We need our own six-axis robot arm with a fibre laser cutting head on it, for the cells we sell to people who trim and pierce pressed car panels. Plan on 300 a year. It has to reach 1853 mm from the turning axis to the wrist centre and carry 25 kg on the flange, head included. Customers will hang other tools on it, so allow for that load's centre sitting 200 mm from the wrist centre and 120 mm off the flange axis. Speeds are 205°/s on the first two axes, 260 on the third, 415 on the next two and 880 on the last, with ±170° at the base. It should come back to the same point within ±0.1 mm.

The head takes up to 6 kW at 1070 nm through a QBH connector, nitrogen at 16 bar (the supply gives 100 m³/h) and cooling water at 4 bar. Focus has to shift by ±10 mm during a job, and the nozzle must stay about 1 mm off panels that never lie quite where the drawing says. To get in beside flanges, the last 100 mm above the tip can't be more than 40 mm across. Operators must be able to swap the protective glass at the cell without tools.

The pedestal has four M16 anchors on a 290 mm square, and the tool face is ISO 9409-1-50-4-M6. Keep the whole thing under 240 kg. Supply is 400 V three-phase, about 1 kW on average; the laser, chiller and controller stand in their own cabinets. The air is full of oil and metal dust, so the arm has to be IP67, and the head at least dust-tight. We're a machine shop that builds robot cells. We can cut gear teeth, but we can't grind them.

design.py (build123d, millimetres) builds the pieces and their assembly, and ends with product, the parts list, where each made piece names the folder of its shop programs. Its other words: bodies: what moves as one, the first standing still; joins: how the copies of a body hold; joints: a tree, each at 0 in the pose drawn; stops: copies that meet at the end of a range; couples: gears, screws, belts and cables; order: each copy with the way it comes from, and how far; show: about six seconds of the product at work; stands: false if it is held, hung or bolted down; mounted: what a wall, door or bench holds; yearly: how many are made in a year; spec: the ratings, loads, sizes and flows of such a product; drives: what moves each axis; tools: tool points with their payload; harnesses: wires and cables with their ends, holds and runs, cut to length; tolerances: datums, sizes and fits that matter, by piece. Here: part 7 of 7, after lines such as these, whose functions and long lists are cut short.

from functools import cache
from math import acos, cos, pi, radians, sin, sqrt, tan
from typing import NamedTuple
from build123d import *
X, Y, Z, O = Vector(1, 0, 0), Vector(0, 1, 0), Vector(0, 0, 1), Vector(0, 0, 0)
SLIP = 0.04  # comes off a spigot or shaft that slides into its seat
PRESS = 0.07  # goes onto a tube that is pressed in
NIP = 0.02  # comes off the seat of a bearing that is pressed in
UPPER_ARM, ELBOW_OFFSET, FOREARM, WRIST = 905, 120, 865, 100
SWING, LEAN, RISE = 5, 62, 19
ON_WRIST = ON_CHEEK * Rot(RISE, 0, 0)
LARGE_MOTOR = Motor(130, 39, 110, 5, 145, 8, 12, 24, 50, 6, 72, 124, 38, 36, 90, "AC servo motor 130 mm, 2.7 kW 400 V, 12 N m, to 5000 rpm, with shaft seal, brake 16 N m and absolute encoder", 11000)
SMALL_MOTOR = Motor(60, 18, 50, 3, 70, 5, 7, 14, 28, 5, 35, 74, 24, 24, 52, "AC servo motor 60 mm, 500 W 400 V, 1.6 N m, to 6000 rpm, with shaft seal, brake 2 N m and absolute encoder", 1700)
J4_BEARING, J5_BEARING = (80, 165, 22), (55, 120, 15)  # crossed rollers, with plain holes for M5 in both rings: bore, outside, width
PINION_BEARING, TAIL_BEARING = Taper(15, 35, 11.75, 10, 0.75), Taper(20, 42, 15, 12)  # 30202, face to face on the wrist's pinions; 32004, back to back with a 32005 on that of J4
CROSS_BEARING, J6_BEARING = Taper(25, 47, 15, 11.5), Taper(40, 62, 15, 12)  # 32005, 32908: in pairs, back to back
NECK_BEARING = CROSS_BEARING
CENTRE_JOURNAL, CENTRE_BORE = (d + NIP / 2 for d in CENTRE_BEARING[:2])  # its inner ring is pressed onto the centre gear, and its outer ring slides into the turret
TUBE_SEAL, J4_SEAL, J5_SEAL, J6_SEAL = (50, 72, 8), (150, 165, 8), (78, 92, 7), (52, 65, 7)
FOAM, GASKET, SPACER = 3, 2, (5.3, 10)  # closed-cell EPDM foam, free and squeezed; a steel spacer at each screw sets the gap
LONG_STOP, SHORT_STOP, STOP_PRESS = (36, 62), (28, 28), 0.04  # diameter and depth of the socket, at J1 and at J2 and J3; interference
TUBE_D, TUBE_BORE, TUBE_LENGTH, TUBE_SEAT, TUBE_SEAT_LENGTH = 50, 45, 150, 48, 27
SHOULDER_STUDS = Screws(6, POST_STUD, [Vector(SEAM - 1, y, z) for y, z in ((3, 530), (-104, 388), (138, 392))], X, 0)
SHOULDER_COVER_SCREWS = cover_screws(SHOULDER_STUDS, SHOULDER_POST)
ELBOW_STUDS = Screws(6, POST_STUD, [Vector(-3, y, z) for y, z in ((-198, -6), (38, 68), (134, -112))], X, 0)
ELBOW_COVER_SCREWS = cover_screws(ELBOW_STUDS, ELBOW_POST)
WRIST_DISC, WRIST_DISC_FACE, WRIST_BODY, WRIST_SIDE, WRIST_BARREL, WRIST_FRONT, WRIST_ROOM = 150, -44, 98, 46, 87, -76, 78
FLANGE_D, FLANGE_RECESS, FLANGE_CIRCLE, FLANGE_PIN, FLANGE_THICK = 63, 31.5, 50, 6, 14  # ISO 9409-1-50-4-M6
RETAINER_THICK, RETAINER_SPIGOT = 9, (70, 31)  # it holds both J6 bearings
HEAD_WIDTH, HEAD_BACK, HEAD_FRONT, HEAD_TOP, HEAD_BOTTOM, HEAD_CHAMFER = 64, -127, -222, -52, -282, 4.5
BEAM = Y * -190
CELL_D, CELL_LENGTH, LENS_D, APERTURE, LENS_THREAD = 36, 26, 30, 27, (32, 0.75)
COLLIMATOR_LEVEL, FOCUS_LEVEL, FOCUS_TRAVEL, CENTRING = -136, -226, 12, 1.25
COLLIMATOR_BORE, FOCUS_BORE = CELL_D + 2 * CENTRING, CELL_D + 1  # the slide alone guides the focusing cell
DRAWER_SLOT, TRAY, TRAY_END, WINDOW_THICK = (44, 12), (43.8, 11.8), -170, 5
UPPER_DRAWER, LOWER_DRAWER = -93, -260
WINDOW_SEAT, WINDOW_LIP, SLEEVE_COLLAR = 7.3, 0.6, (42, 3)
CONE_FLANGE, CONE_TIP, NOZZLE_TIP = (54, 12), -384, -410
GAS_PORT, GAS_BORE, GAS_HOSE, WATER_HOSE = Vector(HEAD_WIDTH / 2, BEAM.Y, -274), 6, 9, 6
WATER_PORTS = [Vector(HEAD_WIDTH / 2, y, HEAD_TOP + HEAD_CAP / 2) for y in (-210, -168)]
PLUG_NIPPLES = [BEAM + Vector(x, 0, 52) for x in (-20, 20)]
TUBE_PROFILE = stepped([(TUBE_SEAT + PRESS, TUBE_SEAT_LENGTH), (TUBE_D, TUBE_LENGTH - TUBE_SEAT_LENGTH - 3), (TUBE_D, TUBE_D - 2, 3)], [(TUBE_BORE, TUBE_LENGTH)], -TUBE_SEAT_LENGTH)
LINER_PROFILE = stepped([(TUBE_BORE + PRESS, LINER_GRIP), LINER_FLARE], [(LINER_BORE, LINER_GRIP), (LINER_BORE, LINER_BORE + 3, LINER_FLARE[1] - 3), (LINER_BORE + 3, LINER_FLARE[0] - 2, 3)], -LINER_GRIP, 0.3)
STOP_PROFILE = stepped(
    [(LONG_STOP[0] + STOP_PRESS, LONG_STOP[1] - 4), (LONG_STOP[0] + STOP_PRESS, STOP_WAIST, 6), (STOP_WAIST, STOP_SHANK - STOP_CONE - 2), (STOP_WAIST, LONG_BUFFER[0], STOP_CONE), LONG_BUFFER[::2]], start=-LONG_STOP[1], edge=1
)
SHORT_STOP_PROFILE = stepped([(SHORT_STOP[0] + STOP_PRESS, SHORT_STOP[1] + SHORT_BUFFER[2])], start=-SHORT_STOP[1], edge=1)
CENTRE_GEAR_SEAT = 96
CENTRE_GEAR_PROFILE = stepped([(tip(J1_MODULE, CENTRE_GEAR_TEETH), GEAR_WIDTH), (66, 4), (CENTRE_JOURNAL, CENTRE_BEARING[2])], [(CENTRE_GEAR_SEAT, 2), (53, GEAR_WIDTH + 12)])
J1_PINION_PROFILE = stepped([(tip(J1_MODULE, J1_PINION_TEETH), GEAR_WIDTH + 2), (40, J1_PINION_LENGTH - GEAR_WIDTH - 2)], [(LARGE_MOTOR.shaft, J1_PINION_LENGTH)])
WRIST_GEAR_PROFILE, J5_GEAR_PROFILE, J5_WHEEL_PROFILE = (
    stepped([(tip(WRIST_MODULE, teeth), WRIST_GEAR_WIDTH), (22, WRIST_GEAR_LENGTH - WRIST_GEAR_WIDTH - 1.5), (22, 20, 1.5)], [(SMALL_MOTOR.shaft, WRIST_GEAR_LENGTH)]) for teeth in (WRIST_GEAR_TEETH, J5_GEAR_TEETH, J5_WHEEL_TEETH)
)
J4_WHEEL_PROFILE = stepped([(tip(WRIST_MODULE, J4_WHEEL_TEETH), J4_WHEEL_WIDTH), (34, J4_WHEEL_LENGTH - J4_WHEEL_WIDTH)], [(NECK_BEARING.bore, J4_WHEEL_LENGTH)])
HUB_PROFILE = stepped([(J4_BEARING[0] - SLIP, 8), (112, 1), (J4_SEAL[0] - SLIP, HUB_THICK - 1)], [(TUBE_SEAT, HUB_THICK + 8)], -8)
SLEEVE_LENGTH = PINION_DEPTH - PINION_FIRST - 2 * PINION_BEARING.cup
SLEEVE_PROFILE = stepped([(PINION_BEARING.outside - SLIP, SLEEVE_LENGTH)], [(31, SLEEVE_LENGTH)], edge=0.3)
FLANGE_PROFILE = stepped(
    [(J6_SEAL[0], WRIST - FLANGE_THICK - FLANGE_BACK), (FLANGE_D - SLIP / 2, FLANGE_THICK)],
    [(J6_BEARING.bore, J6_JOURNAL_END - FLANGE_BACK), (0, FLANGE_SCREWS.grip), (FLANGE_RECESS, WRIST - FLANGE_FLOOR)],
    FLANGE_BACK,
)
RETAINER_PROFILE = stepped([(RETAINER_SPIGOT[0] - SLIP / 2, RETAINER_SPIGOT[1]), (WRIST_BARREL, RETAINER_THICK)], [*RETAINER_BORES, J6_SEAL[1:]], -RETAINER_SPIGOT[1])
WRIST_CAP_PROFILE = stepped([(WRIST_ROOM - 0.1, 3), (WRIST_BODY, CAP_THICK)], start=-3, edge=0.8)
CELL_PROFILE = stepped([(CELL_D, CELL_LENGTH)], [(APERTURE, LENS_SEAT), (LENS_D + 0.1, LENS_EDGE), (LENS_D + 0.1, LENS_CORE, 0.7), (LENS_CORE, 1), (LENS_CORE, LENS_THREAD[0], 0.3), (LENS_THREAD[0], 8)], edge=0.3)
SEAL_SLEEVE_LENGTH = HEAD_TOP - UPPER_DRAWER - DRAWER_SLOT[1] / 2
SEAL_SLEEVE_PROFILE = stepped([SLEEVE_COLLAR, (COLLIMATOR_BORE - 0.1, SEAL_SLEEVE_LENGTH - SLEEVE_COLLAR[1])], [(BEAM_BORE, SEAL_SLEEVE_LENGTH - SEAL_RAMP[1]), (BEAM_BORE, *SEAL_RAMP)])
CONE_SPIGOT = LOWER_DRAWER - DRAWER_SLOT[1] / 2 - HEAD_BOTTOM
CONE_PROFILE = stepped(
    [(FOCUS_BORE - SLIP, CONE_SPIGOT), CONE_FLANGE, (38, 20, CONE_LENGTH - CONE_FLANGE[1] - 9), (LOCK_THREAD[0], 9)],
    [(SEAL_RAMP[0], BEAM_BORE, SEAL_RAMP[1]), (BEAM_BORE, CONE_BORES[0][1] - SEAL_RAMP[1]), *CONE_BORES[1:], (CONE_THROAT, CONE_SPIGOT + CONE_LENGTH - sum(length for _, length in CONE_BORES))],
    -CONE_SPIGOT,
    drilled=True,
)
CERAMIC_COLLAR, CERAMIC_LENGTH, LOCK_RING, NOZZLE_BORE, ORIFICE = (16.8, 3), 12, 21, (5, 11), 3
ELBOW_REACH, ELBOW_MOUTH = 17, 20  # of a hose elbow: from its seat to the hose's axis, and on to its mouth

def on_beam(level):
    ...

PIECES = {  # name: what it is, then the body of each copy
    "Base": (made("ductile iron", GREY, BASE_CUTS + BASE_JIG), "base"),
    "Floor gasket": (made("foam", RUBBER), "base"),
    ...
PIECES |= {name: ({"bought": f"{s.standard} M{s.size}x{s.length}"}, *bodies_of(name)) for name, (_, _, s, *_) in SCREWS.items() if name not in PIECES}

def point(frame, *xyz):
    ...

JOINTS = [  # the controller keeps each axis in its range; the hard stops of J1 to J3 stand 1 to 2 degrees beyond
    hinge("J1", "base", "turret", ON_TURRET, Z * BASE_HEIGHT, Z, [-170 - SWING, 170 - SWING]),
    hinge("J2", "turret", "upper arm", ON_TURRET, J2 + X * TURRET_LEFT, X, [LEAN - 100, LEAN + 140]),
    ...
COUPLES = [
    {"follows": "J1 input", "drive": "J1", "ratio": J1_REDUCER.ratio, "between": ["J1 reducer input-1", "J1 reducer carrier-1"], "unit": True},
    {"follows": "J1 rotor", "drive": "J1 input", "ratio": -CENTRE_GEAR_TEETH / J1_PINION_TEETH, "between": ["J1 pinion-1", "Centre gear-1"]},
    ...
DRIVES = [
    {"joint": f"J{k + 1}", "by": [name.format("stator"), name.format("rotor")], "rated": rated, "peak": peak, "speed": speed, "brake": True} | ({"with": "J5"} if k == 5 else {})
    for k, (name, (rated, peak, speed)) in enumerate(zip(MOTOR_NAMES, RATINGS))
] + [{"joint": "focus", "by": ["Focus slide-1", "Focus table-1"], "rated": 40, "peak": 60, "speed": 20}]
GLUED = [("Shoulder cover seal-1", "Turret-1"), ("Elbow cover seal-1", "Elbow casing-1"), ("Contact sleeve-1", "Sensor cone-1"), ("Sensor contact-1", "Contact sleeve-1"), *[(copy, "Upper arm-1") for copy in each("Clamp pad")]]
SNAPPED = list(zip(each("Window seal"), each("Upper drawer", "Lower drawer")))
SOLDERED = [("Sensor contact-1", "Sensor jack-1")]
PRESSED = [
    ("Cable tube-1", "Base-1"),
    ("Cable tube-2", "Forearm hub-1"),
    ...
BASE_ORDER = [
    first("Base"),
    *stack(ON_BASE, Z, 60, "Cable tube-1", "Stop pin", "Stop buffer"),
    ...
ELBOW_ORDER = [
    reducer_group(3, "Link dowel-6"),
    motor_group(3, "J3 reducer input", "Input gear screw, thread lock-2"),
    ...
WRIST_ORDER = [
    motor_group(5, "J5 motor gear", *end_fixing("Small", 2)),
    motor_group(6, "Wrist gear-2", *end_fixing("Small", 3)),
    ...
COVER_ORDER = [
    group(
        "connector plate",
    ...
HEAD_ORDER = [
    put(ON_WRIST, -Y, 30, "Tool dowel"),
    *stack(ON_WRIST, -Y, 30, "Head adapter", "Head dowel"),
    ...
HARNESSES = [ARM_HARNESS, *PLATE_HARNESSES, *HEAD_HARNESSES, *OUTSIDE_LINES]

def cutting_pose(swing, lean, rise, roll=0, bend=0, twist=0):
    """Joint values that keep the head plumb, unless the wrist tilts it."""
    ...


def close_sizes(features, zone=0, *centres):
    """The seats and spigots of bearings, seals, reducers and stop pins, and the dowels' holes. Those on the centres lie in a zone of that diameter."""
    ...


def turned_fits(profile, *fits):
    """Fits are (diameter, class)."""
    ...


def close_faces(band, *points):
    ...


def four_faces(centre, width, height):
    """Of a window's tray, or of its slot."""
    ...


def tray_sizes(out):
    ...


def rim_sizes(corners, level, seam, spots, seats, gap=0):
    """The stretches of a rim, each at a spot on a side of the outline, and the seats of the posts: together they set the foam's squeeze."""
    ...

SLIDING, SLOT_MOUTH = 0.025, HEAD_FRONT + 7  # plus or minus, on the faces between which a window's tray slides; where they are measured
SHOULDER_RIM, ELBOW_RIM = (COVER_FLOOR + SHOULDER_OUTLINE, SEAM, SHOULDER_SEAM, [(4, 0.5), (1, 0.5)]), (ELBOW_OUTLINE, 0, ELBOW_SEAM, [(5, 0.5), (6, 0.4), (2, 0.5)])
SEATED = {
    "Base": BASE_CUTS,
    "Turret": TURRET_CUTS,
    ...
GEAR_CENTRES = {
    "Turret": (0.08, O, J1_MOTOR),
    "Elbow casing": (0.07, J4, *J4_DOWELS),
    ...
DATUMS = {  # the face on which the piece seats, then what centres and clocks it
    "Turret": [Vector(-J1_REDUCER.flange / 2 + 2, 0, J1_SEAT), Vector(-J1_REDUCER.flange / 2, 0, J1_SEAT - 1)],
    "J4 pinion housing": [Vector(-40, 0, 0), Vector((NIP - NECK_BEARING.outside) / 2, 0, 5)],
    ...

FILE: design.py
FITTED = {
    "Cable tube": turned_fits(TUBE_PROFILE, (TUBE_SEAT + PRESS, "js7"), (TUBE_D, "h9"), (TUBE_BORE, "H8")),
    "Tube liner": turned_fits(LINER_PROFILE, (TUBE_BORE + PRESS, "js8")),
    "Stop pin": turned_fits(STOP_PROFILE, (LONG_STOP[0] + STOP_PRESS, "js7")),
    "Short stop pin": turned_fits(SHORT_STOP_PROFILE, (SHORT_STOP[0] + STOP_PRESS, "js7")),
    "Forearm hub": turned_fits(HUB_PROFILE, (J4_BEARING[0] - SLIP, "js7"), (J4_SEAL[0] - SLIP, "js7"), (TUBE_SEAT, "H7")),
    "Bearing retainer": turned_fits(RETAINER_PROFILE, (RETAINER_SPIGOT[0] - SLIP / 2, "js7"), (J6_BEARING.outside - NIP, "H7"), (J6_SEAL[1], "H8")),
    "Tool flange": turned_fits(FLANGE_PROFILE, (J6_BEARING.bore, "H7"), (J6_SEAL[0], "h9"), (FLANGE_RECESS, "H7"), (FLANGE_D - SLIP / 2, "js7")),
    "Sensor cone": turned_fits(CONE_PROFILE, (FOCUS_BORE - SLIP, "js8")) + close_faces(SLIDING, (0, 23, 0), (0, 16, -CONE_SPIGOT)),
    "Seal sleeve": turned_fits(SEAL_SLEEVE_PROFILE, (COLLIMATOR_BORE - 0.1, "js9")) + close_faces(SLIDING, (0, 16, 0), (0, 20, SLEEVE_COLLAR[1]), (0, 16, SEAL_SLEEVE_LENGTH)),
    "Bearing sleeve": turned_fits(SLEEVE_PROFILE, (PINION_BEARING.outside - SLIP, "js8")) + close_faces(0.02, (0, 16.5, 0), (0, 16.5, SLEEVE_LENGTH)),
    "Wrist cap": turned_fits(WRIST_CAP_PROFILE, (WRIST_ROOM - 0.1, "js9")),
    "Lens cell": turned_fits(CELL_PROFILE, (LENS_D + 0.1, "js9"), (CELL_D, "h9")),
    "Centre gear": turned_fits(CENTRE_GEAR_PROFILE, (CENTRE_GEAR_SEAT, "H6"), (CENTRE_JOURNAL, "js5")),
    "J1 pinion": turned_fits(J1_PINION_PROFILE, (LARGE_MOTOR.shaft, "H6")),
    "Wrist gear": turned_fits(WRIST_GEAR_PROFILE, (SMALL_MOTOR.shaft, "H6")),
    "J5 motor gear": turned_fits(J5_GEAR_PROFILE, (SMALL_MOTOR.shaft, "H6")),
    "J4 wheel": turned_fits(J4_WHEEL_PROFILE, (NECK_BEARING.bore, "H6")),
    "J5 wheel": turned_fits(J5_WHEEL_PROFILE, (SMALL_MOTOR.shaft, "H6")),
    "Upper drawer": tray_sizes(Z),
    "Lower drawer": tray_sizes(-Z),
    "Head body": [row for z in (UPPER_DRAWER, LOWER_DRAWER) for row in four_faces((0, SLOT_MOUTH, z), *DRAWER_SLOT)] + close_faces(SLIDING, BEAM + Vector(20.5, 0, HEAD_TOP - SLEEVE_COLLAR[1]), (0, SLOT_MOUTH, HEAD_TOP)),
    "Turret": rim_sizes(*SHOULDER_RIM, SHOULDER_STUDS),
    "Shoulder cover": rim_sizes(*SHOULDER_RIM, SHOULDER_COVER_SCREWS, GASKET),
    "Elbow casing": rim_sizes(*ELBOW_RIM, ELBOW_STUDS),
    "Elbow cover": rim_sizes(*ELBOW_RIM, ELBOW_COVER_SCREWS, GASKET),
}
TOLERANCES = {
    name: {"general": "ISO 2768-mK", "features": close_sizes(SEATED.get(name, ()), *GEAR_CENTRES.get(name, ())) + FITTED.get(name, [])} | ({"datums": DATUMS[name]} if name in DATUMS else {})
    for name in SEATED | FITTED
}
IN_ELBOW = Vector(ELBOW_REACH, 0, ELBOW_MOUTH - 2)
FLOWS = [
    {"of": "nitrogen", "bar": 16, "in": point(ON_WRIST, GAS_PORT + IN_ELBOW), "out": point(on_beam(NOZZLE_TIP + 1), O), "bore": ORIFICE},
    {"of": "water", "bar": 4, "in": point(ON_WRIST, WATER_PORTS[0] + IN_ELBOW), "out": point(ON_WRIST, WATER_PORTS[1] + IN_ELBOW), "bore": 4},
    {"of": "water", "bar": 4, "in": point(ON_WRIST, PLUG_NIPPLES[1] - Z * 2), "out": point(ON_WRIST, PLUG_NIPPLES[0] - Z * 2), "bore": 4},
]

product = {
    "name": "Six-axis laser cutting robot arm",
    "yearly": 300,
    "pieces": {name: entry if "bought" in entry else entry | {"folder": name.lower().replace(" ", "_")} for name, (entry, *_) in PIECES.items()},
    "bodies": {body: [f"{name}-{k}" for name, row in PIECES.items() for k, on in enumerate(row) if on == body] for body in ["base"] + [j["moves"] for j in JOINTS]},
    "joins": [[*pair, kind] for kind, pairs in (("press", PRESSED), ("glue", GLUED), ("snap", SNAPPED), ("solder", SOLDERED)) for pair in pairs],
    "joints": JOINTS,
    "couples": COUPLES,
    "drives": DRIVES,
    "stops": [{"joint": "focus", "at": end, "between": ["Focus table-1", "Focus slide-1"]} for end in (-FOCUS_TRAVEL, FOCUS_TRAVEL)],
    "tools": [{"on": "Tool flange-1", "at": point(ON_WRIST, -Y * WRIST), "payload_kg": 25}],
    "harnesses": HARNESSES,
    "order": BASE_ORDER + ELBOW_ORDER + WRIST_ORDER + COVER_ORDER + HEAD_ORDER,
    "show": [
        {"move": cutting_pose(-35, -20, -38), "seconds": 1.3},
        {"move": {"focus": -FOCUS_TRAVEL}, "seconds": 0.6},
        {"move": cutting_pose(-22, -45, -10, 35, 0, -20), "seconds": 0.9},
        {"move": cutting_pose(22, -45, -10, -35, 0, 20), "seconds": 1.1},
        {"move": cutting_pose(35, -20, -38, 0, 30), "seconds": 0.9},
        {"move": cutting_pose(-35, -20, -38), "seconds": 1.2},
        {"move": cutting_pose(0, LEAN, RISE) | {"focus": 0}, "seconds": 1.3},
    ],
    "tolerances": TOLERANCES,
    "stands": False,
    "mounted": ["Base-1"],
    # IP67 is the arm's; the head is only dust-tight
    "spec": {"grams": 216000, "volts": 400, "watts": 1000, "ip": 67, "flows": FLOWS},  # 210 kg for the arm, and an estimated 6 kg for the head and its brackets
}
